## Background
Wafer fabs and failure labs check 100 mm and 150 mm wafers for particles, scratches and small height steps. Their operators repeat the same sites on every wafer. They need an upright reflected-light inspection microscope with motorised stage, focus and objective change, and a separate hand control. We expect to sell 200 a year.

## Goals
- Bring every point of a 150 mm wafer under the objective.
- Brightfield, darkfield and differential interference contrast, from 50x to 500x, seen by eye and by camera.
- 20 wafers an hour at nine sites each, loaded by hand with tweezers or a wand, with at least 20 mm free above the wafer.
- Works cost of at most 15,000 euro a set, tooling spread over three years.

## Constraints
- Wafers to SEMI M1: 150 x 0.675 mm and 100 x 0.525 mm, touched only on the back.
- At least five places for objectives with M32 x 0.75 thread and 45 mm parfocal length; eyepieces of 30 mm; C-mount camera, image 17.526 mm over the flange; eye spacing 55 to 75 mm.
- Everything, cables and stage travel included, fits on 900 x 900 mm of bench under a shelf at 650 mm. Total mass at most 30 kg.
- Cleanroom air, 15 to 35 °C, alcohol wiping. Moving parts above the wafer must not drop particles on it.
- No drive may press on a finger with more than 150 N. The stage must not sink when power fails.
- Mains 100 to 240 V.
- Stand and stage carrier will also serve a later transmitted-light version for small samples. They need a light opening of at least 35 mm in the base and a holder for condensers with a 52 mm foot, adjustable over at least 15 mm. Both lie on an axis 86 mm behind this version's optical axis.

The designer's answer:

## What a 150 mm wafer asks for
To see the whole wafer, its centre must move 75 mm each way from the optical axis. A wafer can lie 0.5 mm off centre in its pocket and the holder 0.1 mm off in the table, and the 50x objective sees only 0.25 mm each side of the axis. With 75 mm it could miss up to 0.35 mm at the edge, so it needs 75.35 mm. I give both stage axes 154 mm between hard stops, and switches that trip 1 mm before each stop. That leaves 152 mm, or 76 mm each way.

At 20 wafers an hour each wafer has 180 s. At 45 mm/s the longest stage move takes 152 / 45 = 3.4 s. Nine such moves, the run out and back, and two focus strokes of 26 mm at 5 mm/s come to about 48 s. The rest belongs to the operator.

## The wafer moves, the eyes stay still
Moving the optics over a fixed wafer would drag the eyepieces through 150 mm, so the wafer moves. Focus could still sit in the nosepiece, but a loading stroke of 26 mm there would raise illuminator and eyepieces by as much. The stage therefore focuses too, and the optics are fixed.

At its rear stop the stage's drive reaches 202 mm behind the axis. The column front stands at 220 mm, which leaves 18 mm.

## A hollow stand
Base and column are one hollow L-shaped casting in A356, 134 mm wide, with side walls of 5 mm. Bolted plates would put more joints between wafer and objective. Milling from solid would start with 0.134 x 0.466 x 0.29 m, or 49 kg of aluminium. At 200 a year a sand casting with milled seats costs little tooling and leaves room inside for the focus drive. A milled riser carries the illuminator forward over the stage.

For the transmitted-light version the base has a 40 mm port, capped here. The stage bracket carries a condenser holder on a dovetail with rack and pinion and 18 mm of travel.

## Lifting without crushing
The focus drive lifts about 6 kg, or 59 N. A lead screw of 6 x 2 has a lead angle near 6°, too close to the friction angle to hold without a brake. I use a single-start worm of 12 mm pitch diameter, module 0.8. Its lead angle is atan(0.8 / 12) = 3.8°, so it holds unpowered. It turns a 60-tooth wheel, and an 18-tooth pinion lifts the slide by a rack.

Unlimited, the motor could push 0.25 N m x 60 x 0.35 / 0.0072 m = 730 N. So the brass wheel sits in a slip clutch under a 470 N disc spring, set to 1.3 N m. That is 180 N at the rack, and 180 - 59 = 121 N on a finger above the stage. Downward the motor runs at a tenth of its current: 73 + 59 = 132 N.

The upper stop protects the wafer as well. With the stage hard against it, 1.2 mm remain under the longest objective.

## Two slides in 30 mm of height
Three milled plates run on crossed-roller ways of 210 mm, all within 30 mm of height. Each axis has a 20 mm stepper and a screw of 2 mm lead. The force is 0.02 N m x 2π x 0.5 / 0.002 m = 31 N, harmless to a finger. A lead of 1 mm would need 2,700 rpm for 45 mm/s; this one needs 1,350. The screws lie below the wafer.

The wafer lies in a holder of bare 6061 that lifts out for wiping. Its pocket is 151 mm across, with a nest of 101 mm for the small wafer. A slot 2.2 mm deep runs out at the front, so tweezers reach under either one.

## Six seats on a leaning turret
Six barrels of 36 mm in a straight slide would sweep 2 x 180 + 36 = 396 mm. A turret with seats on a 45 mm radius fits in a dish of 132 mm. Its axis leans 21°, which lifts the idle objectives away from the wafer.

A sprung ball in a hardened bush sets the working position; the motor only brings the turret there. Leaving the bush takes about 0.27 N m, and the gearmotor gives 0.05 x 156 / 18 = 0.43 N m. The carrier is 7075, with all seats cut in one set-up. A lip and a cup enclose the teeth over the wafer.

With a tube lens of f 200, objectives of f 40, 10 and 4 give 5x, 20x and 50x. Tenfold eyepieces make that 50x to 500x.

## Three kinds of light
Four reflector cubes in a row, each 28 mm wide, would need 112 mm plus 84 mm of travel. The housing is 134 mm wide, so the cubes stand on a small turret behind a pull-off door. One is plain, two carry crossed polarizers and one holds a ring mirror for darkfield.

The darkfield ring, 17 to 23 mm across, passes between the spokes of the lens cell in each objective and is turned inward by a polished cone. For interference contrast a motor slides a Nomarski prism in above the objective. All three objectives share one back focal plane, so one prism serves them.

Two motorised discs hold the aperture and field stops. The largest field stop, 16.5 mm, is seen 1.6 times as large. That is 26.4 mm and clears the eyepieces' field of 25.

## Heat and mains beside the stand
The supply and the drivers for stage and focus go into an earthed box. Behind the stand its 184 mm would bring the depth from about 650 to 835 mm before any cable bends, so it stands at the right. This also keeps the supply's heat away from the focus path. A remote control with three knobs and four keys stands between them.

## What 200 a year pays for
The cost limit rules out die casting and a mould for every cover. Stand and illuminator housing are sand-cast in A356; precise parts are milled or turned. Panels are laser-cut and bent where needed. Small covers are sintered PA12, which needs no tool. Besides the rubber eyecup, only eight ABS parts get moulds: two flanks, two trims, the head cover and three kinds of knob. They need draft and thin ribs.

Motors, ways, screws, bearings, encoders, display, power supply and optics are bought.

## Order of assembly
The gearbox is built and its clutch set on the bench. Slide, gearbox, covers, knobs and screen go onto the stand. The stage is built from its table downward, its ways are preloaded, and it is screwed to the bracket. Then come riser and illuminator, with nosepiece, turret, stops and lamp. Each objective is lapped parfocal on its own ring. The head drops in 5 mm beside the axis, slides under the seat's lip and is clamped. Box and remote come last.

## Check against the brief
- Whole 150 mm wafer: met with all three objectives; 76 mm each way cover the 75.35 needed at 50x.
- Three contrasts, 50x to 500x: provided. The objectives are a first-order layout without correction of aberrations, so sharp images aren't shown. The lens groups must be corrected by ray tracing before release, then tested.
- 20 wafers an hour: to be tested; the drives need about 48 s of 180.
- Loading room: met, 29 mm under the longest objective.
- Wafers: both sizes fit and rest on their backs. Contact on the back alone is missed, since the edge can touch the pocket's rim. The cure is a rimless holder with vacuum, a hose to the moving stage and more travel. Do you want that, or may the edge touch?
- Interfaces: met for the six M32 seats, the 45 mm parfocal length (a 150 mm wafer is in focus at 21.7 mm of lift, and the switch trips at 23), the 30 mm sleeves and the C-mount thread; the height of the camera's image is calculated and to be tested.
- Eye spacing: met, 54.1 to 86 mm. A fold of 50° would end at 86 x cos 50° = 55.3 mm, 0.3 too wide, so the hinge folds 51°, for 86 x cos 51° = 54.1 mm. The prism housings meet at that angle, and their bevels clear the lid by 0.4 mm.
- Bench: met, about 765 x 750 mm with travel and cables. Height: met without a camera, about 547 mm. Camera and cable have 650 - 519 = 131 mm above the flange; the chosen model must be checked against that.
- Mass: estimated at 23 to 26 kg, to be weighed.
- Particles: gears above the wafer are covered; to be tested.
- Finger force: missed if a fault gives the motor full current on the way down, for the clutch would pass 180 + 59 = 239 N. At a tenth of the current it is 132 N by calculation, to be measured when the clutch is set. A spring in the column must carry 40 N of the stage's weight and the clutch slip at 100 N; then 100 + 19 = 119 N is the most. Where the spring fits beside the gearbox, how it holds the slide, and which disc spring gives the clutch 470 x 100 / 180 = 261 N have to be worked out.
- Holding without power: met by calculation; the worm's 3.8° lie below the friction angle of about 6° (greased, 0.1), and the clutch holds 180 N against the stage's 59 N, or 100 N against 19 N once the spring is in.
- Climate and wiping: to be tested.
- Mains: not shown; the model gives the bought supply no input range, so the unit ordered must be rated for 100 to 240 V.
- Later version: met, 40 mm port and 18 mm of condenser travel, both on the axis 86 mm behind; the holder's 58 mm ring centres the 52 mm foot.
- Cost: not costed; a priced parts list, with tooling spread over 600 sets, must show at most 15,000 euro. Sand castings, sintered covers and few moulds serve it.

Some weak spots remain. There is no guard or stop button; safety rests on the force limits, one of which is missed, and the front switch. A risk assessment must settle whether a stop button is added. The remote tips at an estimated 1.7 N on its top knob, so its steel base must become wider or heavier. A 200-step focus motor moves 3.8 µm a full step, more than the roughly 3 µm depth of focus at 50x, so its driver runs it in eighth steps of 0.47 µm. This version also carries a condenser holder that it doesn't use.

The column spring and the softer clutch aren't in the model that follows. Release waits for them, for the open points above, and for your answer on the wafer's edge.

design.py (build123d, millimetres) builds the pieces and their assembly, and ends with product, the parts list, where each made piece names the folder of its shop programs. Part 1 of 7:

FILE: design.py
"""Motorized upright reflected-light microscope for wafers to 150 mm, with its electronics box and remote control.

The origin lies on the bench under the objective in use. Housings are built in the frame of their module, round pieces about their own z.
"""

from math import acos, asin, atan, cos, degrees, pi, radians, sin, tan
from typing import NamedTuple

from build123d import *


UP, DOWN, LEFT, RIGHT, FORE, AFT = (0, 0, 1), (0, 0, -1), (-1, 0, 0), (1, 0, 0), (0, -1, 0), (0, 1, 0)
SIDES = (-1, 1)
HERE, FLIP = Location(), Rot(180, 0, 0)
CUT, KEEP = Mode.SUBTRACT, Mode.INTERSECT


def frame(origin, z=UP, x=None):
    """A place with its z and x axes."""
    return Plane(origin, x_dir=x or (AFT if abs(z[0]) > 0.9 else RIGHT), z_dir=z).location


def lift(z):
    return Pos(0, 0, z)


def polar(radius, angle):
    return radius * cos(radians(angle)), radius * sin(radians(angle))


def both(*spots):
    """Each spot and its mirror image across x = 0."""
    return [(side * u, v) for u, v in spots for side in SIDES]


# ---------------------------------------------------------------- sizes

SLOT = 1.5  # width and depth of a screwdriver slot
FINE, OBJECTIVE_THREAD, C_MOUNT, DIOPTRE_THREAD = 0.75, (32, 0.75), (25.4, 0.794), (36, 1.5)  # a pitch; diameters and pitches
PIN_FIT, BORE_FIT, SHAFT_FIT = 0.02, 0.01, 0.005  # interference of pins, and of bearings in M7 bores and on k5 shafts
RUNNING_FIT, PRESS_FIT = 0.04, 0.03  # taken off a made shaft, or added to it, in an H7 bore
BEARING_PLATE = 2
MOTOR_BORE, MOTOR_HUB_D = 4.02, 10  # a hub slips on a motor's shaft of 4 and is set-screwed
INSERT_D, INSERT_LENGTH = 4, 4  # heat-set insert M3
RIB, RIB_DRAFT, ROOT_FILLET = 1.4, 0.7, 0.8  # hubs and bosses behind moulded faces
D_SUB = {9: (31, 17, 25), 15: (39.2, 25.3, 33.3)}  # IEC 60807-3: flange, shell, pitch of the screw locks
D_SUB_HEIGHT, D_SUB_SHELL, D_SUB_EAR, D_SUB_HOOD = 12.5, 6, 4, 44
M12_FLANGE, M12_BACK, M12_PLUG = 3, 9, 48  # IEC 61076-2-101
# A Hall switch senses at its origin and trips when the magnet is 4 away: 1 before the hard stop
HALL_TIP, HALL_TAIL, HALL_WIDTH, HALL_THICK, HALL_HOLES, HALL_REST = 4, 19, 10, 3, [(5, 0), (14, 0)], 3
MAGNET_D, MAGNET_THICK, TIE_MOUNT, TIE_BRIDGE = 6, 3, 13, 4

# Stand
HALF, WALL = 67, 5
BASE_FRONT, BASE_BOTTOM, BASE_TOP = -83, 5, 78
COLUMN_FRONT, COLUMN_REAR, COLUMN_TOP = 220, 383, 295
FLOOR_TOP, WING_FRONT = 8, 240  # bottom plate
PANEL = 1.5
FEET = both((54, -14), (150, 364))
LIGHT_PORT, LIGHT_PORT_D, BASE_STUD = Pos(0, 86, BASE_TOP), 40, Pos(-49, 122, BASE_TOP)
CABLE_WAY, CABLE_WAY_D = (-25, 285), 26  # from column to illuminator
STANDOFF = 8
STAND_BOARD = frame((0, COLUMN_REAR + PANEL - STANDOFF, 130), FORE)
STAND_BOARD_HOLES = both((40, -80), (40, 0), (40, 80))
STAND_SOCKET, LAMP_SOCKET = [frame((0, COLUMN_REAR, z), AFT) for z in (75, 185)]
CAST_FILLET, ROOM_FRONT, ROOM_REAR, ROOM_TOP = 3, 226, 377, 288
REAR_WINDOW, SCREEN_WINDOW, RACK_WINDOW = (-50, 50, 22, 278, 8), (-30, 30, 45, 100, 6), (-16, 20, 125, 226, 4.5)
RAMP_FRONT, RAMP_LOW, RAMP_HIGH, TONGUE_FRONT, TONGUE_HALF = 172, 80.5, 88, 160, 27
TONGUE = [(TONGUE_HALF, TONGUE_FRONT, 3), (TONGUE_HALF, RAMP_FRONT, 4)]
EDGE_R, NOSE_R, COLUMN_R, PLATE_SEAT_HALF = 4, 8, 2, 62.5
KEY_BOSS, FLANK_SLOT, SLIDE_BOX = 68, (295, 325, 53, 67, 6), (-48, 48, 87, 268, 6)

# Screen
SCREEN_SLOPE = 20
SCREEN = Pos(0, -101, 32) * Rot(SCREEN_SLOPE, 0, 0)
BEZEL_HALF, BEZEL_LENGTH, BEZEL_THICK, BEZEL_CROWN = 79, 144, 6, 3
WINDOW_HALF, WINDOW_FRONT, WINDOW_REAR = 61.5, 19, 114
DISPLAY_RIM, DISPLAY_THICK, NOSE_DEPTH = 7, 9, 18
SCREEN_SCREWS = both((42, 35), (42, 105))
SCREEN_SOCKET = Pos(12, 80, -BEZEL_THICK - DISPLAY_THICK - 6) * FLIP  # mouth of a JST PH header

# Flanks and rear trims. Rows: height, reach of the flank from the column, half width at the rear
FLANK_ANGLE, FLANK_WALL, TRIM_WALL, TRIM_LAP, DRAFT = 37, 3, 3, 8, 1
TRIM_DRAFT, SCOOP_FILLET = 1.5, 3  # on the trim's deep rear wall; behind the rim of the scoop
FLANK, RIGHT_FLANK = [Pos(side * HALF, COLUMN_FRONT + 0.5, 0) * Rot(0, 0, -side * FLANK_ANGLE) * frame((0, 0, 0), (side, 0, 0), (0, side, 0)) for side in SIDES]
TRIM_BACK = Pos(TRIM_LAP / 2 - HALF, COLUMN_REAR + TRIM_WALL + 0.1, 0) * Rot(0, 0, TRIM_DRAFT) * frame((0, 0, 0), AFT, LEFT)
WING_LOW = [(5, 179, 175), (60, 168.5, 162), (115, 152.5, 141), (170, 128.5, 109), (222, 91.5, 69.5)]
WING_HIGH = [WING_LOW[-1], (247, 66, 69.5), (271, 38, 69.5), (COLUMN_TOP, 6.5, 69.5)]
SCOOP = [(-6, 158), (21, 135), (36, 107), (42, 74), (35, 46), (18, 27), (-6, 21)]  # behind the column's front, height

# Keys
KEYPAD = frame((-HALF, 107, 34), LEFT, FORE)
BASE_KEYS = [(0, 25), (0, 12), (0, -11), *both((18.5, 0), (32, 0))]
FLANK_KEYS = [(-86.5, 83), (-86.5, 69), (-80.5, 43)]
KEY_D, KEY_FLANGE, KEY_TRAVEL, SWITCH_HEIGHT, BOARD = 9.5, 1.2, 0.5, 3.1, 1.6
KEY_BOARD_TOP = -(WALL + KEY_FLANGE + SWITCH_HEIGHT)
BASE_KEY_HOLES, FLANK_KEY_HOLES = both((22, 22), (22, -13)), [(-86, 96), (-94, 54), (-86, 31)]
KEY_PLAY = 0.2  # between a base key's flange and the wall
BASE_PAD = KEYPAD * lift(-KEY_PLAY)
KEY_PLACES = [BASE_PAD * Pos(*spot) for spot in BASE_KEYS] + [FLANK * Pos(*spot) for spot in FLANK_KEYS]

# Focus knobs
KNOB_Y, KNOB_Z, KNOB_RIBS = 203, 75, 36
KNOB_HUB, KNOB_FLAT, KNOB_BORE = 29, 1.5, 12
KNOB_FLANGES = [frame((side * HALF, KNOB_Y, KNOB_Z), (side, 0, 0), (0, 1, -1)) for side in SIDES]
FLANGE_THICK, FLANGE_HUB = 5, 10
FLANGE_R, ENCODER_ANGLE, ENCODER_LEAD_D = 22, 25, 6
ENCODER_LEAD = polar(FLANGE_R, ENCODER_ANGLE)
ENCODER_GROMMET = KNOB_FLANGES[1] * Pos(*ENCODER_LEAD)

# Focus drive
MODULE, BACKLASH, PINION_TEETH, WHEEL_TEETH, WORM_D = 0.8, 0.06, 18, 60, 12
PINION_R, LEAD_ANGLE = MODULE * PINION_TEETH / 2, degrees(MODULE / WORM_D)
FOCUS_RANGE = (-5, 24)  # wafers are in focus at 21.7 to 22.2, the limit trips at 23, and the stop leaves 1.2 under the longest objective
SLIDE_HALF, SLIDE_FRONT, SLIDE_BACK, SLIDE_BOTTOM, SLIDE_TOP = 26, 223, 233, 97, 237
RACK_SEAT, POCKET_FLOOR, BULKHEAD = 240, 244, 252
RACK_X, GEAR_Z, WHEEL_Y, FOCUS_MOTOR_Z = -1, 175, 278, 211
WORM_X = RACK_X + PINION_R - (MODULE * WHEEL_TEETH + WORM_D) / 2
FOCUS_PINION = frame((RACK_X + PINION_R, BULKHEAD, GEAR_Z), AFT)
FOCUS_WHEEL = frame((RACK_X + PINION_R, WHEEL_Y, GEAR_Z), AFT)
FOCUS_WORM = Pos(WORM_X, WHEEL_Y, GEAR_Z)
FOCUS_MOTOR = frame((WORM_X, WHEEL_Y, FOCUS_MOTOR_Z), DOWN)
FOCUS_RACK = frame((RACK_X, RACK_SEAT, GEAR_Z), AFT, UP)
FOCUS_WAYS = [frame((side * SLIDE_HALF, POCKET_FLOOR, 176.5), FORE, (0, 0, side)) for side in SIDES]
FOCUS_RUNNERS = [lift(-10) * way for way in FOCUS_WAYS]
GEAR_SHAFT_D, GEAR_BEARING_D, GEAR_BEARING_WIDTH = 8, 22, 7  # 608: the front one takes 430 N when the clutch slips, of 1370 static
GEAR_BEARINGS, GEAR_BORES, GEAR_BOSS, GEAR_BOSS_D = (0, 9), (19, GEAR_BEARING_D - BORE_FIT), 18, 29
GEAR_STACK = GEAR_BEARINGS[1] + GEAR_BEARING_WIDTH
WHEEL_HUB_D, WHEEL_HALF, WHEEL_PIN_D, WHEEL_PIN_LENGTH = 16, 4, 3, 14
WHEEL_PIN = FOCUS_WHEEL * frame((WHEEL_HUB_D / 2, 0, 0), RIGHT)
# Slip clutch: a disc spring presses the wheel on its hub's flange with 470 N. Greased, on radii of 11.8 and 6.5, it slips at 1.3 N m: 180 N at the rack
CLUTCH_FLANGE_D, CLUTCH_THREAD, CLUTCH_SPRING, CLUTCH_NUT, CLUTCH_END = 30, (12, 1), (12.2, 25, 0.7, 1.2), (12, 18, 6), 19
CLUTCH_NUTS = [FOCUS_WHEEL * lift(WHEEL_HALF + CLUTCH_SPRING[3] + k * CLUTCH_NUT[2]) for k in range(2)]
GEAR_MOUTH = FOCUS_PINION * FLIP
GEAR_PLATE, WORM_HALF, WORM_JOURNAL, FOCUS_RAIL, RACK_DEPTH, KEY_WAY_D = 6, 8, -22, 11, 11, 5
WORM_NECK_D, WORM_HUB, WORM_CHAMFER = 9.6, 12, 2  # the thread runs out on a cone at each end
POCKET_HALF = SLIDE_HALF + FOCUS_RAIL
WORM_BEARING = FOCUS_WORM * lift(WORM_JOURNAL)
FOCUS_HALLS = [frame((8, POCKET_FLOOR, z + side * HALL_TAIL), FORE, (0, 0, -side)) for side, z in zip(SIDES, RACK_WINDOW[2:4])]
FOCUS_MAGNETS = [frame((hall.position.X, RACK_SEAT, hall.position.Z - end - side * HALL_REST), FORE) for side, hall, end in zip(SIDES, FOCUS_HALLS, FOCUS_RANGE)]
EARTH_POINT, RING_LUG, EARTH_WASHER, EARTH_LOCK_WASHER, EARTH_NUT = frame((-43, BULKHEAD, 105), AFT), 0.8, 0.8, 0.5, 3.2
EARTH_STACK = RING_LUG + EARTH_WASHER + EARTH_LOCK_WASHER

# Stage bracket and condenser holder
BRACKET_HALF, BRACKET_FRONT, BRACKET_REAR, BRACKET_BOTTOM = 40, 158, 218.5, 104
CLAMP_Y, CLAMP_Z, CLAMP_SEAT = 207, 147, 14
CHEEK_TIP, CHEEK_GAP = 0, 56  # the cheeks carry the stage as far as the optical axis
CHEEK = [(BRACKET_FRONT - 3, 123), (135, 136), (118, 149), (106, 153), (CHEEK_TIP, 164)]
BRACKET_HOLES = [(16, (CLAMP_Y, CLAMP_Z), 8), (6, (137, 143), 12), (4, (164, 135), 10)]  # in its left side: diameter, place, depth
BRACKET_POCKET, BRACKET_POCKET_FLOOR, RACK_SLOT_HALF = (-26, 26, 164, 196, 6), 152, 6.5
TENON_FRONT, TENON_HALF = 203, 19
GUIDE_FRONT, GUIDE_HALF, GUIDE_TOP = 151, 18, 146
GUIDES = [lift((BRACKET_BOTTOM + GUIDE_TOP) / 2) * Rot(0, turn, 0) for turn in (180, 0)]
CONDENSER_RANGE = (-8, 10)
CONDENSER_Y, CONDENSER_FRONT, RING_BOTTOM, RING_TOP = 86, 133, 107, 124  # the slide's front leaves a cutter room behind the ring
LEAD_NOTCH, CLAMP_ANGLE = (-14, 20, RING_BOTTOM - 5, 118, 3), -64
CONDENSER_SHAFT, RACK_BACK = frame((0, 166, 119), RIGHT), 148
CONDENSER_BORES, CONDENSER_PINION_HALF = (6, 6.5), 4.5  # left and right: the pinion's seat passes the wider one
CONDENSER_KNOBS = [CONDENSER_SHAFT * turn * lift(BRACKET_HALF + 0.5) for turn in (FLIP, HERE)]
CONDENSER_RACK = frame(CONDENSER_SHAFT.position - (0, PINION_R, 0), RIGHT, DOWN)
CONDENSER_STOP = frame((11, CONDENSER_FRONT, GUIDE_TOP - CONDENSER_RANGE[0] + 1.5), AFT)
CENTRING = [Pos(0, CONDENSER_Y, 119) * Rot(0, 0, side * 45) * frame((0, -34, 0), FORE) for side in SIDES]
# A condenser's foot of 52 stands on a ledge; a sprung pin pushes it against the two centring screws
RING_BORE, RING_LEDGE, LEDGE_BORE, CENTRING_STROKE, CENTRING_PIN_D, CENTRING_CASE = 58, 2.5, 46, 2, 2, 15
CENTRING_PLUNGER = frame((0, CONDENSER_Y + RING_BORE / 2 - 1.5, 120), AFT)

# Stage
LOWER_BOTTOM, LOWER_TOP, MIDDLE_BOTTOM, MIDDLE_TOP, TABLE_BOTTOM, TABLE_TOP = 176, 186, 189.5, 197.5, 198, 206
STAGE_FRONT, STAGE_REAR, TABLE_LEFT, TABLE_RIGHT, MIDDLE_HALF = -87, 127, -169, 136, 119
X_RANGE, Y_RANGE = (-62, 92), (-100, 54)
HOLDER_X, HOLDER_Y, HOLDER_W, HOLDER_L, HOLDER_THICK = -15, 23, 170, 175, 3
WAFER_POCKET_D, WAFER_POCKET_DEPTH = 151, 0.4  # SEMI M1 wafer of 150
SMALL_POCKET_D, SMALL_POCKET_DEPTH, SMALL_POCKET_FLAT = 101, 0.7, 47.8  # SEMI M1 wafer of 100, located by its flat
WAFER = Pos(-4, 24, TABLE_TOP - SMALL_POCKET_DEPTH)
WAND_SLOT, WAND_SLOT_DEPTH, WAND_SLOT_END = 20, 2.2, -22  # tweezers or a wand reach under either wafer's front edge
WAY_LENGTH, WAY_SIZE, WAY_HOLES = 210, 6, (-67.5, -22.5, 22.5, 67.5)
WAY_STATIONS, WAY_ROOM, PRELOAD_WALL, PRELOAD_WAY_D, PRELOAD_REACH = [0.8 * u for u in WAY_HOLES], WAY_SIZE + 3, 11, 3, 30
PRELOAD_LAND = (-115, -100, -10, 7, 2.5)  # a flat in the slanted edge, on which the drill starts square
X_WAY_Y, Y_WAY_X, Y_WAY_SEAT = (-75, 101), 81, 180.5
X_WAYS = [Pos(0, y, TABLE_BOTTOM - WAY_SIZE) * Rot(0, 0, turn) for y, turn in zip(X_WAY_Y, (180, 0))]
Y_WAYS = [Pos(side * Y_WAY_X, 20, Y_WAY_SEAT) * Rot(0, 0, -side * 90) for side in SIDES]
X_RUNNERS = [Pos(HOLDER_X, 0, 0) * way for way in X_WAYS]
SET_WAYS = {"X": X_WAYS[1], "Y": Y_WAYS[0]}  # set screws push these; the others bear on their grooves' walls, the runners on dowels
X_STOP, Y_STOP = (0, -55), (50, 40)
LEAD, BLOCK_LENGTH, COUPLING_ROOM, SCREW_BEARINGS, SCREW_BORES = 2, 36, (4, 25.5), (27, 32), (7.5, 9 - BORE_FIT)
X_DRIVE, Y_DRIVE = frame((148, 137.5, 193), LEFT, FORE), frame((122, 201, 166), FORE, LEFT)
DRIVES = (X_DRIVE, Y_DRIVE)
BLOCK_MOUTHS = [drive * lift(BLOCK_LENGTH) for drive in DRIVES]
X_NUT, Y_NUT = X_DRIVE * lift(133), Y_DRIVE * lift(95)
X_CARRIER_RELIEF = (9.5, 25, -20, 8.5, 5.5)  # the carrier bears on the table's edge and passes the saddle's by 1
JOG = frame((96.5, 96, 135), DOWN)
JOG_LEAD = frame(JOG.position + (0, 13.5, 34), AFT)

# Limit switches and wiring of the stage
BASE_HALF, BASE_REAR, CARRIER_HALF, CABLE_SHEET = 110, 202, 9, 2
X_HALLS = [Pos(MIDDLE_HALF - HALL_TAIL, y, MIDDLE_TOP - HALL_THICK - 1) for y in (58, 70)]
X_MAGNETS = [Pos(hall.position.X - end - side * HALL_REST, hall.position.Y, TABLE_BOTTOM) for side, hall, end in zip(SIDES, X_HALLS, X_RANGE)]
# The Y switches lie in recesses of the base's right edge, their faces toward the magnet on the nut carrier
Y_HALL_Z, Y_HALL_SINK, Y_HALL_RECESS, Y_MAGNET_PROUD = (LOWER_BOTTOM + LOWER_TOP) / 2, 2, (-HALL_TIP - 12, HALL_TAIL + 25, 0, 20, 6.5), 0.5
Y_MAGNET = Y_NUT * frame((CARRIER_HALF + Y_MAGNET_PROUD, Y_NUT.position.Z - Y_HALL_Z, 5), LEFT)
Y_HALLS = [frame((BASE_HALF - Y_HALL_SINK, Y_MAGNET.position.Y + end + side * HALL_REST, Y_HALL_Z), RIGHT, (0, -side, 0)) for side, end in zip(SIDES, Y_RANGE)]
STAGE_SOCKETS = [frame((x, BASE_REAR + CABLE_SHEET, 139), AFT) for x in (168, 146)]
LOOP_ARM_Y, LOOP_BAR, TONGUE_END, SOCKET_SILL = 89, 8, 8, 149
LOOP_TONGUE, LOOP_FINGER = frame((143, 220, 160), UP, AFT), frame((186, 118, MIDDLE_BOTTOM - CABLE_SHEET), DOWN, AFT)
JUNCTION, JUNCTION_DEPTH, JUNCTION_WALL = (106, 180, 129, SOCKET_SILL, 4), 34, 2
JUNCTION_POSTS, JUNCTION_POST_D = [(110.5, 133), (157, 133)], 5.5
JUNCTION_TOP_NOTCHES, JUNCTION_SIDE_NOTCH, JUNCTION_NOTCH = (114, 157), 141, (16, 6)  # slots that are open toward the plate: the cover goes on over the wires

# Illuminator
RISER_FRONT, RISER_STEP = 150, 305
ARM_NOSE, ARM_FRONT, ARM_REAR = -78, -56, 319
ARM_BOTTOM, ARM_FLOOR, ARM_TOP, LID_TOP, ARM_WALL = 317, 323, 378.5, 398, 4
DOOR_TOP, BEAM_Z = 366.5, 347
DOOR_MAGNETS, DOOR_MAGNET_D, DOOR_PEGS = both((54, 354)), 4, both((54, 336))  # about 9 N free the door
LID_POSTS = both((58, -50), (58, 135), (58, 309))
VENT_FIRST, VENT_PITCH, VENT_COUNT, VENT_ROWS = 248.5, 5.6, 9, (335.5, 356)
SIDE_WINDOW = frame((-HALF, 12.5, BEAM_Z), LEFT)
FILTER_ROD, FILTER_ROD_D, FILTER_TRAVEL = frame((-HALF, 112, 365), LEFT), 5, 28
FILTER = frame((0, 112, BEAM_Z), FORE)
FILTER_INSERT = frame((-26, 28.5, 0), AFT)
FILTER_GROOVE, FILTER_GROOVE_DEPTH = (-38, 18, 116, 122, 2.5), 2.5
ANALYZER_TRAVEL, ANALYZER_HALF, KEEPER_THICK = 30, 15, 1
LAMP = frame((0, ARM_REAR, BEAM_Z), AFT, UP)
LAMP_HALF, LAMP_FRONT, LAMP_REAR, LAMP_BOTTOM, LAMP_TOP = 58, 405, 465, 314.5, 421
SINK_FACE, SINK_FINS = 412, 10
LAMP_LED = frame((0, SINK_FACE, BEAM_Z), FORE)
# The collector images the LED on the aperture stop, and the lens there images the collector on the field stop.
# The field lens stands its focal length from that stop; with the stop's own lens it images the aperture stop in the objective's pupil.
COLLECTOR_SEAT, COLLECTOR_RIM = 62.5, 5.4  # the flat side faces the LED
COLLECTOR_D, COLLECTOR_CLEAR, LAMP_BORE, LAMP_STEP = 36, 34, 27, 18  # the clear 34 lights 15.9 of the field stop
FIELD_LENS, FIELD_LENS_D, LENS_STAND_HALF = frame((0, 25, BEAM_Z), FORE), 26, 17.5
CAST_FLOOR, FLOOR_SEAT, SCREW_PAD_D = 325, (-45, 45, -63, 299, 6), 14
NOSE_OPENING, NOSE_LEAD, NOSE_LEAD_D = [(59, 54, 5), (59, 108, 16)], (32, 48), 14
TURRET_BOSS = [(20, -3), (12.5, 0)]  # diameter and top of each step
LIGHT_HOLE_D, WINDOW_D, LAMP_PORT_D, KEY_HOLE, VENT = 24, 24, 34, frame((-HALF, 156, 343), LEFT), (18, 3)
LID_ROOF, LID_ROOM, LID_FRONT_ROOM = LID_TOP - 4, [(60, 42, 6), (60, 126, 6), (48, 126, 3), (48, 144, 3), (60, 144, 6), (60, 298, 6)], (-48, 48, -60, -28, 8)
LID_HOLE_D, SLIDER_ROOF, SLIDER_TONGUE = 26, ARM_TOP + 3.3, -3
SLIDER_ROOM = (-ANALYZER_HALF - ANALYZER_TRAVEL, ANALYZER_HALF + ANALYZER_TRAVEL, -ANALYZER_HALF - 0.2, ANALYZER_HALF + 0.2, 3)
SLIDER_PLUNGER, PLUNGER_D, PLUNGER_LENGTH = Pos(-50, 6, SLIDER_ROOF), 4, 5
PLUNGER_BALL = SLIDER_PLUNGER * lift(0.87)
GLAND_D, GLAND_LENGTH, O_RING_ROOM = 6.6, 2, 1.4
LAMP_GROMMET, GROMMET_D, SINK_BASE = frame((0, SINK_FACE, BEAM_Z + 36), AFT), 8, 10

# Field and aperture stops, reflector turret
STOP_MOUNTS = [frame((0, y, BEAM_Z), FORE) for y in (160, 233)]
STOP_R, STOP_ANGLE, STOP_DISC_D, STOP_FACES = 25, 26.5, 69, (7, 8.5)
FIELD_HOLES = (16.5, 10, 7, 5, 3, 2)  # the eyepieces see them 1.6 times as large: the first clears their field of 25
APERTURE_HOLES = (6.2, 4.3, 3, 1.8, 1.3)  # the pupils of 12, 8 and 3.4 see them twice as large: each has a stop that fills it, and one that fills three quarters
SMALL_STOP, STOP_SINK = 2, 1  # the smallest stops are countersunk to a short land
RING_STOP, RING_STOP_WIDTH, RING_STOP_ARC = 10, 2, 88  # three arcs round a centre stop
STOP_AXIS = Pos(*polar(STOP_R, STOP_ANGLE))
STOP_MOTORS = [mount * STOP_AXIS * lift(-6) for mount in STOP_MOUNTS]
CUBE, CUBE_R, TURRET_THICK, TURRET_TEETH, TURRET_PINION_TEETH = 26, 28, 4, 110, 30
CUBE_WIDTH, CUBE_BORE, CUBE_EAR_X, CUBE_EAR, HOOD_TOP, MIRROR = 28, 23, 16.5, 3, 16, (25, 35, 1)
MIRROR_SEAT = Rot(45, 0, 0)
TURRET = Pos(0, -CUBE_R, BEAM_Z - CUBE / 2 - TURRET_THICK)
CUBES = [TURRET * Rot(0, 0, 90 * k) * Pos(0, CUBE_R, TURRET_THICK + CUBE / 2) for k in range(4)]
TURRET_PINION = TURRET * Rot(0, 0, 12 * 360 / TURRET_TEETH) * Pos(MODULE * (TURRET_TEETH + TURRET_PINION_TEETH) / 2, 0, 0)
TURRET_MOTOR = TURRET_PINION * lift(15) * FLIP
TURRET_PINION_SEAT, TURRET_PINION_HUB = TURRET_PINION * Rot(0, 0, 180 / TURRET_PINION_TEETH), 9
TURRET_DETENT_R, TURRET_DETENT_HOLE, TURRET_BALL = 41, 1.2, 2.5
TURRET_DETENT = TURRET * Pos(*polar(TURRET_DETENT_R, 45))
TURRET_BALL_SEAT = TURRET_DETENT * lift(-TURRET_BALL / 2 * cos(asin(TURRET_DETENT_HOLE / TURRET_BALL)))
HUB_LENGTH, HUB_LIP, HUB_D, HUB_BORES = 22, 1.5, 28, (17, 19 - BORE_FIT)
HUB_BEARINGS = (0, HUB_LENGTH - 5)
STOP_HALLS = [mount * STOP_AXIS * Pos(0, -16, 0) for mount in STOP_MOUNTS]
STOP_MAGNETS = [hall * lift(5.5) for hall in STOP_HALLS]
TURRET_MAGNET_R = TURRET_DETENT_R - (PLUNGER_D + MAGNET_D) / 2 - 1  # it passes inside the detent's plunger
TURRET_MAGNET = TURRET * Pos(*polar(TURRET_MAGNET_R, 135), -1)
TURRET_HALL = Pos(TURRET_MAGNET.position.X, TURRET_MAGNET.position.Y, ARM_FLOOR) * Rot(0, 0, 60)

# Nosepiece: six seats M32 x 0.75, parfocal length 45
NOSE_TILT, SEAT_R, SHOULDER_Z, NOSE_D, DISH_TOP, NOSE_TEETH = 21, 45, 273, 132, 19, 156
NOSE = lift(SHOULDER_Z) * Rot(NOSE_TILT, 0, 0) * Pos(0, SEAT_R, 0)
SEATS = [Rot(0, 0, 60 * k) * Pos(0, -SEAT_R, 0) * Rot(-NOSE_TILT, 0, 0) for k in range(6)]
OBJECTIVES, PLUGS = [NOSE * SEATS[k] for k in (0, 5, 2)], [NOSE * SEATS[k] for k in (1, 3, 4)]
GRIP_FLUTES = (24, 38, 3, -25, -14.5)  # count, pitch circle, diameter, ends
PARFOCAL, BARREL_BORE = 45, 26.5
# A cell hangs by three spokes in a rim that fits the barrel. A lock ring clamps the rim on a ring that is lapped until the objective is parfocal.
# With LENS_FIT in each seat and at the rim, no group lies more than 0.02 off the thread's axis
LENS_FIT, CELL_D, CELL_SEAT_D, CELL_RIM, PARFOCAL_RING, BARREL_TOP = 0.02, 17, 27.8, (-4, 1), 2, 4.5
CELL_WINDOW, CELL_WINDOW_ARC, LOCK_THREAD, LOCK_BORE = 4, 90, (28.5, 0.5), 25.4
RING_LIGHT, RING_SPREAD, RING_LENS = (CELL_D, CUBE_BORE), 4, (CELL_RIM[1], 4)  # darkfield: the ring's diameters, degrees that its lens turns it outward, ends of that lens
SEAT_FACE_D, SEAT_DEPTH, SEAT_BORE, CARRIER_TOP, PINION_ROOM = 34.3, 6, 28, 14, 19
RIM_BORE, RIM_TOP, RIM_CHAMFER = 123, 9.7, 1.5  # the objectives' shoulders pass under the chamfer
NOSE_HUB, MOTOR_PLATE_THICK, MOTOR_PLATE_WEB = lift(-8), 5, 2
NOSE_PINION = Rot(0, 0, 24 * 360 / NOSE_TEETH) * Pos(MODULE * (NOSE_TEETH + PINION_TEETH) / 2, 0, 0)
NOSE_MOTOR = NOSE * NOSE_PINION * lift(DISH_TOP + MOTOR_PLATE_THICK) * FLIP
NOSE_PINION_SEAT, NOSE_PINION_WIDTH, NOSE_PINION_HUB = NOSE * NOSE_PINION * lift(9.8) * Rot(0, 0, 180 / PINION_TEETH), 4.2, 8.8
# A ball, screwed to a leaf spring, sits in a hardened bush on flanks of 30 degrees: with 6 N, greased, it leaves at 0.27 N m
DETENT_R, DETENT_BALL, DETENT_BUSH = 56.5, 8, (4, 7, 8)
LEAF_WIDTH, LEAF_THICK, LEAF_ANGLE, LEAF_FREE, LEAF_BEND_R, LEAF_BLOCK = 8, 0.5, 5, 4.5, 4, 4
DETENT = Rot(0, 0, 120) * Pos(DETENT_R, 0, DISH_TOP) * Rot(0, 0, -118)
DETENT_BUSHES = [Pos(*polar(DETENT_R, 60 * k), CARRIER_TOP) * FLIP for k in range(6)]
BALL_RISE = DETENT_BALL / 2 * cos(asin(DETENT_BUSH[0] / DETENT_BALL))  # of its centre over the bush, and of the leaf over its centre
BALL_CENTRE = lift(CARRIER_TOP + BALL_RISE - DISH_TOP)
LEAF_KNEE = (LEAF_BLOCK - BALL_CENTRE.position.Z - BALL_RISE / cos(radians(LEAF_ANGLE))) / tan(radians(LEAF_ANGLE))
LEAF_TIP = BALL_CENTRE * Rot(0, -LEAF_ANGLE, 0) * lift(BALL_RISE)
LEAF_NOSE, LEAF_ROOT = 5, (LEAF_KNEE + 1, LEAF_KNEE + 16)
LEAF_BALL = NOSE * DETENT * LEAF_TIP * lift(-BALL_RISE)
COVER_HALF, COVER_FRONT, COVER_BOTTOM, COVER_WALL = 48, -55, 283, 2.5
COVER_REAR, COVER_LIP = 56, 64  # its tails, and its floor over the dish, end on lands of 1 or more
COVER_SCREW = frame((22, COVER_FRONT, 295), FORE)
SEAL_THICK, SEAL_D, SEAL_Y, SEAL_FRONT, SEAL_REAR, SEAL_NOTCH = 2, 128.5, 38, 58, 99, (20, 50, 70, 93, 2)  # the foam bears on dish, rim and pinion cup, and clears what turns
PRISM_PARK, PRISM_TRAVEL, PRISM_FLOOR = -26, 28, 309
PRISM_DRIVE = frame((6, -36, 308), LEFT)
MOUNT_FRONT, MOUNT_REAR, MOUNT_BOTTOM, LEAD_GROOVE = -24, 42, 287, 5
PRISM_HALL = frame((PRISM_PARK - 3, MOUNT_FRONT, 293), FORE)
PRISM_MAGNET = PRISM_HALL * lift(HALL_THICK + 2)
# A magnet marks each seat; the first seat's is wider and gives a longer pulse
INDEX_MAGNET_D, (INDEX_MAGNET, *SEAT_MAGNETS) = 10, [NOSE * Pos(*polar(40, 60 * k), 12.5) for k in range(1, 7)]
NOSE_HALL = INDEX_MAGNET * lift(DISH_TOP - 12.5) * Rot(0, 0, 180)
HALLS = [*FOCUS_HALLS, *X_HALLS, *Y_HALLS, *STOP_HALLS, TURRET_HALL, NOSE_HALL, PRISM_HALL]


class Lens(NamedTuple):
    """A cemented group; its seat's z points to the end of the cell that it goes in by."""

    name: str
    d: float
    focal: float
    edge: float
    crown: float
    seat: Location


class Optics(NamedTuple):
    length: float
    band: float
    lenses: list


# With the tube lens of f 200 the objectives have f 4, 40 and 10, and apertures of 0.42, 0.15 and 0.4.
# The groups' middles lie at -10, -20 and -27; -1, -13 and -25; 0, -26 and -39 from the shoulder.
# All three have their back focal plane PUPIL_DEPTH under the shoulder, so one aperture stop and one Nomarski prism serve them
PUPIL_DEPTH = 12
OPTICS = {
    "50x": Optics(31, 10, [Lens("Rear lens", 8, -3.333, 3, -1, lift(-9) * FLIP), Lens("Middle lens", 16, 17.5, 4.5, 1.5, lift(-17) * FLIP), Lens("Front lens", 17, 14, 4.5, 1.5, lift(-24) * FLIP)]),
    "5x": Optics(30, 14, [Lens("Rear lens", 14, 19.85, 3, 1, lift(-3)), Lens("Middle lens", 8, -6.7, 3, -1, lift(-12) * FLIP), Lens("Front lens", 12, 14.84, 2.5, 1.5, lift(-23) * FLIP)]),
    "20x": Optics(41.5, 16, [Lens("Rear lens", 15, -39.23, 4, -1, lift(-1.5)), Lens("Middle lens", 14, 15.5, 3, 2, lift(-28.5)), Lens("Front lens", 11, 32.88, 2.5, 0.5, lift(-37.5) * FLIP)]),
}
DIC_D, DIC_SEAT, DIC_THICK = 22, 3, 3
DIC_REACH = PRISM_FLOOR + DIC_SEAT + DIC_THICK / 2 - SHOULDER_Z + PUPIL_DEPTH  # from the prism's middle to the plane in which its beams part

# Head
CAMERA_Y, HEAD_SEAT, HEAD_BOTTOM, HEAD_FLOOR, BRIDGE_TOP, TOWER_TOP, CAMERA_FLANGE = 10, 388, 402, 405.5, 462, 512, 519
CAMERA_TUBE, CAMERA_LENS_SEAT = Pos(0, CAMERA_Y, BRIDGE_TOP), -2.2  # its lens brings the image to 17.526 over the C-mount's flange
HEAD_FOOT, HEAD_ROOF = (-57.5, 105, 91, 68), (-13.5, 88, 71, 55)  # front, rear, half width at each
HEAD_RIDGE, ROOF_R, HEAD_WALL, HEAD_FIELD, FIELD_LEAN = 480, 200, 2.5, 80.8, 8.5
HEAD_POSTS = both((76, -46), (52, 99.5))
HEAD_GATE, GATE_RELIEF = HEAD_FOOT[1] - 1.4, 0.8  # the cover is gated under its rear rim; the stub hangs in a relief of the plate
# Ring dovetail of 60 degrees. It drops in beside the axis; the clamp screw bears on its cone and pushes it under the seat's lip
HEAD_SEAT_D, HEAD_LIP, HEAD_ENTRY, HEAD_ENTRY_D, HEAD_CLAMP_Z = 52, 6, 5, 50.5, 394
HEAD_CONE = 2 * tan(radians(30))  # loss of diameter for each mm of height
HEAD_NECK_D = HEAD_SEAT_D - HEAD_LIP * HEAD_CONE
HEAD_CLAMP_TIP = (HEAD_SEAT_D - (HEAD_CLAMP_Z - 1.5 - HEAD_SEAT) * HEAD_CONE) / 2
VIEW_ANGLE = 30
BINO = lift(414.5) * Rot(90 - VIEW_ANGLE, 0, 0)
EYE_HALF, FOLD = 43, 51
SEAT_FACE, BINO_REAR, KNUCKLE_SPLIT, BINO_FRONT, CAP_FRONT, KNUCKLE_FRONT, SLEEVE_FRONT = 41.5, 47, 94, 127, 133, 146, 171
KNUCKLE_D = 42  # round, and wide enough for prisms on the axle
SCALE_D, SCALE_GAP = 28, 0.3
AXLE_D, AXLE_BORE, AXLE_SPIGOT, STEM_D, AXLE_THREAD = 32, 25, 30, 16, (12, FINE)
LUG_R, LUG_WIDTH, LUG_THICK = 26, 14, 4
LUG_D = 2 * LUG_R + 11
SCALE = BINO * lift(KNUCKLE_FRONT + SCALE_GAP)
HINGE_SPRING = (16.5, 22, 5)  # 200 N on greased faces hold 0.7 N m; a half's weight asks 0.25
# The field's edge is 11.3 off the axis where it leaves the last prism. Both eyes look through 91 of glass
PRISM_SIZE = 24
SCALE_TICKS = [180 + degrees(acos(spacing / (2 * EYE_HALF))) for spacing in range(55, 90, 10)]  # one for each 10 mm between the eyes
TICK_START, TICK_WIDTH, TICK_DEPTH = 9, 1, 0.3
CROSS_BEAMS, FOLD_PINS = (108, 68), (123.5, 87)  # left and right
AXLE_SILL, AXLE_WINDOW, FOLD_FLOOR, FOLD_SLOT = -2.5, PRISM_SIZE + 1, 9.5, (AXLE_D * sin(radians(FOLD / 2) + asin(3 / AXLE_D)), 3.2)
FOLD_SPOT_D, FOLD_SPOT_DEPTH = 5, 1.3  # spot face for a fold stop screw, and how far it lies under the screw's top
KNUCKLES = [(KNUCKLE_SPLIT, BINO_FRONT), (BINO_REAR, KNUCKLE_SPLIT)]
BINO_SECTION = [(0, 0), (28 * tan(radians(FOLD)), -28, 14), (58, -28, 16), (69, -7, 24), (69, 26, 25), (36, 26, 20), (0, 17)]
BINO_BEVEL = Rot(0, 0, FOLD - 90) * Pos(41, 0, BINO_REAR) * Rot(0, 140.5, 0)  # it clears the lid when folded
KNUCKLE_ROOM, PRISM_BORE, PRISM_SLOT, SLEEVE_THREAD, SLEEVE_SOCKET = KNUCKLE_D + 0.8, 30, PRISM_SIZE + 0.1, 34, 10
PRISM_COVER_SEAT, PRISM_COVER_END = -20.5, 118
PRISM_WINDOW = (EYE_HALF - 8, EYE_HALF + 8, CROSS_BEAMS[1] - 6, CROSS_BEAMS[1] + 14, 3)  # the side prism is aligned through it
EYEPIECE_D, DIOPTRE_D, DIOPTRE_SPLIT = 46, 46.5, 19
EYEPIECE_BAND_D, EYEPIECE_BAND, EYECUP_BEAD_D, EYECUP_BEAD = 41.5, 4.5, 47, 3
DIOPTRE_TRAVEL, DIOPTRE_LAND, DIOPTRE_ROOF, DIOPTRE_STOP, DIOPTRE_SEAL = 3, 44, 30, 21, 24.5  # 3 each way are 4.8 dioptres at f 25
DIOPTRE_MOUTH, DIOPTRE_LEAD_IN = 44.5, 0.8  # the ring slides over its O-ring on a lead-in of 17 degrees
DIOPTRE_STEP, DIOPTRE_NOSE = DIOPTRE_SPLIT - DIOPTRE_TRAVEL - 0.3, DIOPTRE_ROOF - DIOPTRE_TRAVEL
CELL_THREAD, EYEPIECE_SEATS = (8, DIOPTRE_STOP - 1.25 - DIOPTRE_TRAVEL), (lift(22) * FLIP, lift(29))
DIOPTRE_TICKS, DIOPTRE_TICK_LENGTH = [-90 + 24 * k for k in range(15)], 3
SPANNER_HOLES, SPANNER_HOLE_D = both((21, 0)), 2
OCULARS = [BINO * Pos(side * EYE_HALF, 0, 0) for side in SIDES]
EYEPIECES = [ocular * lift(SLEEVE_FRONT) for ocular in OCULARS]
AXLE_PRISMS = [BINO * lift(s) * Rot(0, 0, turn) for s, turn in zip(CROSS_BEAMS, (180, 0))]
SIDE_PRISMS = [place * Pos(EYE_HALF, 0, 0) * Rot(0, 180, 0) for place in AXLE_PRISMS]
# The tube lens hangs crown down, its focal length in air from the eyepieces' field stops. Glass counts by its length over its index
GLASS_INDEX, TUBE_FOCAL, TUBE_LENS, FIELD_STOP, DEFLECTOR_EXIT = 1.517, 200, (38, 4, 2), 2, 28
EYE_GLASS = sum(TUBE_LENS[1:]) + BINO.position.Z - HEAD_FLOOR + DEFLECTOR_EXIT + EYE_HALF + 2 * PRISM_SIZE
TUBE_CROWN = round(BINO.position.Z + SLEEVE_FRONT + EYE_HALF + FIELD_STOP - TUBE_FOCAL - EYE_GLASS * (1 - 1 / GLASS_INDEX), 1)
TUBE_NOSE_D, TUBE_NOSE = 42, 384  # the nose stands out past the crown and guards it when the head is off
TUBE_ROOM = TUBE_NOSE - 0.5

# Electronics box
BOX = Pos(443, -8, 0) * Rot(0, 0, -4)
BOX_HALF, BOX_FRONT, BOX_REAR, BOX_BOTTOM, BOX_TOP, BOX_SHEET = 76, 8, 184, 8, 177, 1
BOX_MIDDLE, LOUVRE_PITCH = (BOX_FRONT + BOX_REAR) / 2, 7
HOODS = [BOX * Pos(0, BOX_MIDDLE, 0) * Rot(0, 0, turn) for turn in (180, 0)]
FRONT_WALL_TOP = 138
TRAY_HALF, TRAY_REAR, TRAY_HEIGHT = 72, 146, 21
MAINS_SWITCH, PILOT_LAMP = frame((48, 0, 47), FORE), frame((46, 0, 34), FORE)
BACKPLANE = Pos(-20, 96, BOX_BOTTOM + STANDOFF)
BACKPLANE_HOLES = both((43, -71), (43, 56))
CARDS = [BACKPLANE * Pos(x, 20, BOARD) for x in (-28, 0, 28)]
CARD_SLOT, CARD_TAB, CARD_EDGE = 58.42, 29.1, 6  # slot of a 2 x 22 socket at 2.54; half width and lower edge of the fingers
DRIVE_SOCKETS = [frame((card.position.X + (BOARD + D_SUB_HEIGHT) / 2, BOX_REAR - BOX_SHEET, 64), AFT, UP) for card in CARDS]  # stage X, stage Y, stand
REMOTE_SOCKET = frame((-34, BOX_REAR - BOX_SHEET, BACKPLANE.position.Z + BOARD + D_SUB_HEIGHT / 2), AFT)
USB_WIDTH, USB_HEIGHT, USB_DEPTH = 12, 11, 16.5  # USB 2.0 type B
USB_SOCKET = frame((2, BOX_REAR, BACKPLANE.position.Z + BOARD + USB_HEIGHT / 2), AFT)  # for the computer
USB_LEGS, USB_LEG_D = [tuple((BACKPLANE.inverse() * USB_SOCKET * Pos(side * USB_WIDTH / 2, 0, -10.3)).position)[:2] for side in SIDES], 2.3
TOOTHED_WASHER, CLINCH_HOLE = 0.4, 4.2  # washers bite bare seats on the hoods and earth them through screws and clinch nuts
WALL_FLANGE, WALL_FLANGE_BOTTOM, FLOOR_FLANGE = 16, 100, (BOX_MIDDLE - 47, BOX_MIDDLE + 47)  # floor, front and rear wall are turned in at both sides and screwed to the hoods
WALLS = [(BOX_FRONT, 1, FRONT_WALL_TOP), (BOX_REAR, -1, BOX_TOP - 3)]
FLOOR_SCREW, WALL_SCREW = (35, 18), (WALL_FLANGE / 2, 129)
HOOD_SEATS = [hood * frame((BOX_HALF, y, z), RIGHT) for hood in HOODS for y, z in both(FLOOR_SCREW, (BOX_REAR - BOX_MIDDLE - WALL_SCREW[0], WALL_SCREW[1]))]
SUPPLY = Pos(54, 100, BOX_BOTTOM + BOX_SHEET)
FAN, INLET = frame((-20, BOX_REAR - BOX_SHEET, 142), FORE), frame((48, BOX_REAR, 144), AFT)
EARTH_STUDS = [frame((x, BOX_REAR, z), FORE) for x, z in ((38, 111), (31, 88))]  # for the inlet alone, and for supply and boards
TERMINALS = {net: SUPPLY * frame((4, 62, 77 - 9.5 * k), AFT, DOWN) for k, net in enumerate(("L", "N", "PE", "GND", "+24V"))}
INLET_TABS = {net: INLET * frame((x, y, -20), DOWN) for net, x, y in (("L", 9, -7), ("N", 9, 7), ("PE", -8, 0))}
SWITCH_TERMINALS = MAINS_SWITCH * frame((0, 4, -20), AFT)
SAMPLE_BOX, SLIDER_CASE = Pos(-38, 116, BOX_TOP + 14), Pos(-14, 30, BOX_TOP + 3)
SPARE_STUDS = [Pos(x, y, BOX_TOP + 7) for x, y in ((-54, 62), (-36, 58), (-18, 64))]

# Remote control
REMOTE = Pos(242, -17, 0) * Rot(0, 0, -17)
POST_Y, REMOTE_BOTTOM, REMOTE_FLOOR, BAND_BOTTOM, BAND_TOP = 66, 1, 6, 62, 69
DECK, DECK_WALL = Pos(0, 8, 13) * Rot(20, 0, 0), 2.5
REMOTE_KEYS = both((32, 13), (27, 24))
REMOTE_BOARD_TOP = -(DECK_WALL + KEY_FLANGE + SWITCH_HEIGHT)
REMOTE_BOARD_HOLES, REMOTE_POSTS = both((10, 20)), [*both((23, 46)), (0, 78)]
REMOTE_FEET, REMOTE_FOOT_D, REMOTE_SINK = both((48, 1.5), (19, -13.5), (9.5, 76)), 8, 2.5  # at the rim of the steel base
REMOTE_KNOB_LENGTH = 46.5  # of the two stage knobs; the lower one clears the deck by 1
REMOTE_KNOBS = [REMOTE * place for place in (lift(BAND_BOTTOM) * FLIP * Rot(0, 0, 210), lift(BAND_TOP) * Rot(0, 0, 30), Pos(0, POST_Y, BAND_TOP))]
CABLE_SLEEVE = Pos(0, POST_Y - 12, 11.7) * Rot(0, 0, 82) * frame((0, 26, 0), AFT)
DRIVE_PLUGS, SMALL_PLUGS = [STAND_SOCKET, *[BOX * socket for socket in DRIVE_SOCKETS]], [BOX * REMOTE_SOCKET, LAMP_SOCKET]

# A bundle runs along its tie mount's x
TIE_MOUNTS = {
    **{name: frame((side * (HALF - WALL), y, z), (-side, 0, 0)) for name, side, y, z in (
        ("screen", 1, 70, 42), ("base right", 1, 170, 42), ("column right", 1, 290, 50), ("focus", 1, 305, 175), ("base left", -1, 185, 40), ("column left", -1, 290, 38), ("earth", -1, 305, 105))},
    **{name: frame((34, BULKHEAD, z), AFT) for name, z in (("low limit", 131), ("high limit", 222))},
    **{name: frame((x, y, LOWER_BOTTOM), DOWN, AFT) for name, x, y in (("front limit", 62, 30), ("stage middle", 62, 110), ("stage rear", 70, 176))},
    "ceiling": frame((-20, 328, ROOM_TOP), DOWN, AFT),
    **{name: frame((x, y, ARM_FLOOR)) for name, x, y in (("arm front", 0, 46), ("arm rear", 22, CABLE_WAY[1]))},
    **{name: frame((HALF - ARM_WALL, y, z), LEFT) for name, y, z in (("turret", 58, 354), ("nosepiece", 112, 335), ("stops", 208, 335))},
    **{name: BOX * SUPPLY * frame((0, y, 97), UP, AFT) for name, y in (("mains rear", 10), ("mains front", -45))},
    "supply side": BOX * SUPPLY * frame((-15, 0, 41), LEFT),
    "flank": frame((WALL - HALF, 335, 64), RIGHT),
    "junction": frame((126, BASE_REAR, 139), FORE),
}

# ---------------------------------------------------------------- connectors: the net on each pin


def phases(motor):
    return [f"{motor}_{end}" for end in ("A1", "A2", "B1", "B2")]


def sensor(*outputs):
    return ["+5V", *outputs, "GND"]


LINK = ["LINK_A", "LINK_B"]  # RS-485 between box, stand and remote control
PINS = {
    "drive": [*phases("MOTOR"), "LIMIT_LOW", "LIMIT_HIGH", "+5V", "GND", "JOG_A", "JOG_B", *LINK, "+24V", "GND", "PE"],
    "lamp": ["LED_A", "LED_A", None, "LED_K", "LED_K", None, None, None, None],
    "screen": sensor("SCREEN_TX", "SCREEN_RX", "SCREEN_ON"),
    "focus encoder": sensor("KNOB_A", "KNOB_B"),
    "base keys": [*(f"KEY_{k}" for k in range(1, 8)), "GND"],
    "flank keys": [*(f"KEY_{k}" for k in range(8, 11)), "GND"],
    "focus motor": phases("MOTOR"),
    "focus limits": sensor("LIMIT_LOW") + sensor("LIMIT_HIGH"),
    "stops": phases("FIELD") + sensor("FIELD_HOME") + phases("APERTURE") + sensor("APERTURE_HOME"),
    "turret": phases("TURRET") + sensor("TURRET_HOME"),
    "nosepiece": phases("PRISM") + sensor("PRISM_HOME") + ["NOSE_1", "NOSE_2"] + sensor("NOSE_HOME"),
    "power": ["+24V", "GND", "PE"],
    "card": ["SLOT_0", "SLOT_1", "DRIVES_OFF", "TUNE", "GND", "MOTOR_STEP", "MOTOR_DIR", "GND", "LIMIT_LOW", "LIMIT_HIGH", "+5V", "JOG_A", "JOG_B", *LINK, "GND", "VM", "VM", "GND", "GND", None, "PE"],
    "fan": ["VAUX", "GND"],
    "pilot lamp": ["VAUX", "GND"],
    "remote": sensor(*LINK),
    "remote port": [*[None] * 5, *sensor(*LINK)],  # it shares no pin with the lamp's socket: a plug in the wrong one meets nothing
    "remote encoders": sensor("X_A", "X_B") + sensor("Y_A", "Y_B") + sensor("Z_A", "Z_B"),
}

# ---------------------------------------------------------------- screws

CAP, SUNK, BUTTON, GRUB, TAPPING = "ISO4762", "ISO10642", "ISO7380", "ISO4026", "TAPPING"
PITCH = {2: 0.4, 2.5: 0.45, 3: 0.5, 4: 0.7, 5: 0.8, 6: 1}
CLEARANCE = {2: 2.4, 2.2: 2.5, 2.5: 2.9, 2.9: 3.2, 3: 3.4, 4: 4.5, 5: 5.5, 6: 6.6}
CAP_HEAD = {2: 3.8, 2.2: 4.2, 2.5: 4.5, 2.9: 5.5, 3: 5.5, 4: 7, 5: 8.5, 6: 10}
KEY_SIZE = {2: 1.5, 2.5: 2, 3: 2.5, 4: 3, 5: 4, 6: 5}


class Screws(NamedTuple):
    """Like screws that do one job. grip: from the seat to the threaded piece; each seat's z points out of the work."""

    standard: str
    d: float
    length: float
    grip: float
    seats: list


def seats(places, spots, z=0, turn=HERE):
    return [place * Pos(u, v, z) * turn for place in (places if isinstance(places, (list, tuple)) else [places]) for u, v in spots]


def square(pitch):
    return both((pitch / 2, pitch / 2), (pitch / 2, -pitch / 2))


def radial(places, radius, z):
    """Seats on each place's x axis, pointing away from its z axis."""
    return [place * frame((radius, 0, z), RIGHT) for place in places]


FRONT_VIEW = frame((0, 0, 0), FORE)
SCREWS = {
    "Bottom screw": Screws(SUNK, 4, 12, 3, seats(HERE, both((55, -45), (55, 45), (55, 255), (55, 365)), BASE_BOTTOM, FLIP)),
    "Trim screw": Screws(BUTTON, 3, 10, TRIM_WALL + 0.1, seats(FRONT_VIEW, both(*[(-TRIM_BACK.position.X, z) for z in (40, 125, 210)]), -TRIM_BACK.position.Y, FLIP)),
    "Cover screw": Screws(TAPPING, 2.9, 13, WALL, [frame((side * (HALF - WALL), 288, 274), (-side, 0, 0)) for side in SIDES]),
    "Column plate screw": Screws(BUTTON, 4, 8, PANEL, seats(FRONT_VIEW, both((44, 232), (44, 143)), -COLUMN_FRONT)),
    "Rear panel screw": Screws(BUTTON, 3, 6, PANEL, seats(FRONT_VIEW, both((54, 30), (54, 150), (54, 270)), -COLUMN_REAR - PANEL, FLIP)),
    "Stand board screw": Screws(CAP, 3, 6, BOARD, seats(STAND_BOARD, STAND_BOARD_HOLES, BOARD)),
    "Screen housing screw": Screws(SUNK, 3, 8, 3, seats(SCREEN, SCREEN_SCREWS, -BEZEL_THICK - DISPLAY_THICK)),
    "Bezel screw": Screws(TAPPING, 2.9, 16, 11, seats(SCREEN, both((72.5, 34), (72.5, 116)), -BEZEL_THICK - 11, FLIP)),
    "Key holder screw": Screws(CAP, 3, 8, 3, seats(HERE, [(-41, 77), (-41, 137)], 65, FLIP)),
    "Base key screw": Screws(TAPPING, 2.9, 6.5, BOARD, seats(BASE_PAD, BASE_KEY_HOLES, KEY_BOARD_TOP)),
    "Flank key screw": Screws(TAPPING, 2.9, 6.5, BOARD, seats(FLANK, FLANK_KEY_HOLES, KEY_BOARD_TOP - BOARD, FLIP)),
    "Flange screw": Screws(SUNK, 3, 10, FLANGE_THICK, seats(KNOB_FLANGES, [polar(FLANGE_R, a) for a in (-50, 0, 50)], FLANGE_THICK)),
    "Focus encoder screw": Screws(CAP, 2, 6, 2, seats(KNOB_FLANGES[1], both((12, 0)), FLANGE_HUB + 2)),
    "Focus way screw": Screws(CAP, 4, 12, 6, seats(FOCUS_WAYS, both((20, -6.5), (60, -6.5)), 6)),
    "Focus preload screw": Screws(GRUB, 4, 10, -1, [FOCUS_WAYS[1] * frame((u, -FOCUS_RAIL - 10, FOCUS_RAIL / 2), FORE) for u in (-60, -20, 20, 60)]),
    "Focus runner screw": Screws(CAP, 4, 12, 5.5, seats(FOCUS_RUNNERS, both((45, 6)), 16.5)),
    "Focus rack screw": Screws(CAP, 3, 10, 5, seats(FOCUS_RACK, [(-32, -6), (12, -6)], 5)),
    "Gear bracket screw": Screws(CAP, 4, 12, GEAR_PLATE, seats(FRONT_VIEW, both((43, 150), (43, 190)), -BULKHEAD - GEAR_PLATE, FLIP)),
    "Gear bearing screw": Screws(CAP, 2.5, 6, BEARING_PLATE, seats(GEAR_MOUTH, [(0, -16.5), (0, 16.5)], BEARING_PLATE)),
    "Focus motor screw": Screws(CAP, 3, 10, 6, seats(FOCUS_MOTOR, square(31), 6)),
    "Worm screw": Screws(GRUB, 3, 4, -1, radial([FOCUS_WORM * Rot(0, 0, 90)], 6.5, 20)),
    "Worm stay screw": Screws(SUNK, 3, 12, GEAR_PLATE, seats(FRONT_VIEW, [(WORM_X + 4.5 * side, WORM_BEARING.position.Z) for side in SIDES], -BULKHEAD)),
    "Focus limit screw": Screws(SUNK, 2.5, 8, HALL_THICK, seats(FOCUS_HALLS, HALL_HOLES, HALL_THICK)),
    "Earth screw": Screws(BUTTON, 4, 8, EARTH_STACK, [EARTH_POINT * lift(EARTH_STACK)]),
    "Guide screw": Screws(SUNK, 3, 12, BRACKET_FRONT - GUIDE_FRONT, [guide * frame((10, GUIDE_FRONT, z), FORE) for guide in GUIDES for z in (-15, 15)]),
    "Bracket clamp screw": Screws(CAP, 6, 20, 0, [frame((-CLAMP_SEAT - 20, CLAMP_Y, CLAMP_Z), LEFT)]),
    "Condenser rack screw": Screws(CAP, 3, 20, 14, seats(FRONT_VIEW, [(0, 113), (0, 129)], 14 - RACK_BACK)),
    "Condenser knob screw": Screws(GRUB, 3, 6, -7, radial(CONDENSER_KNOBS, 9, 12)),
    "Condenser clamp screw": Screws(CAP, 3, 6, 0, [Pos(0, CONDENSER_Y, 111.5) * Rot(0, 0, CLAMP_ANGLE) * frame((0, -33, 0), FORE)]),
    "Stage screw": Screws(CAP, 5, 12, 4.5, seats(HERE, both((34, CHEEK_TIP + 8), (34, 58), (34, 160), (34, 192)), LOWER_BOTTOM + 4.5)),
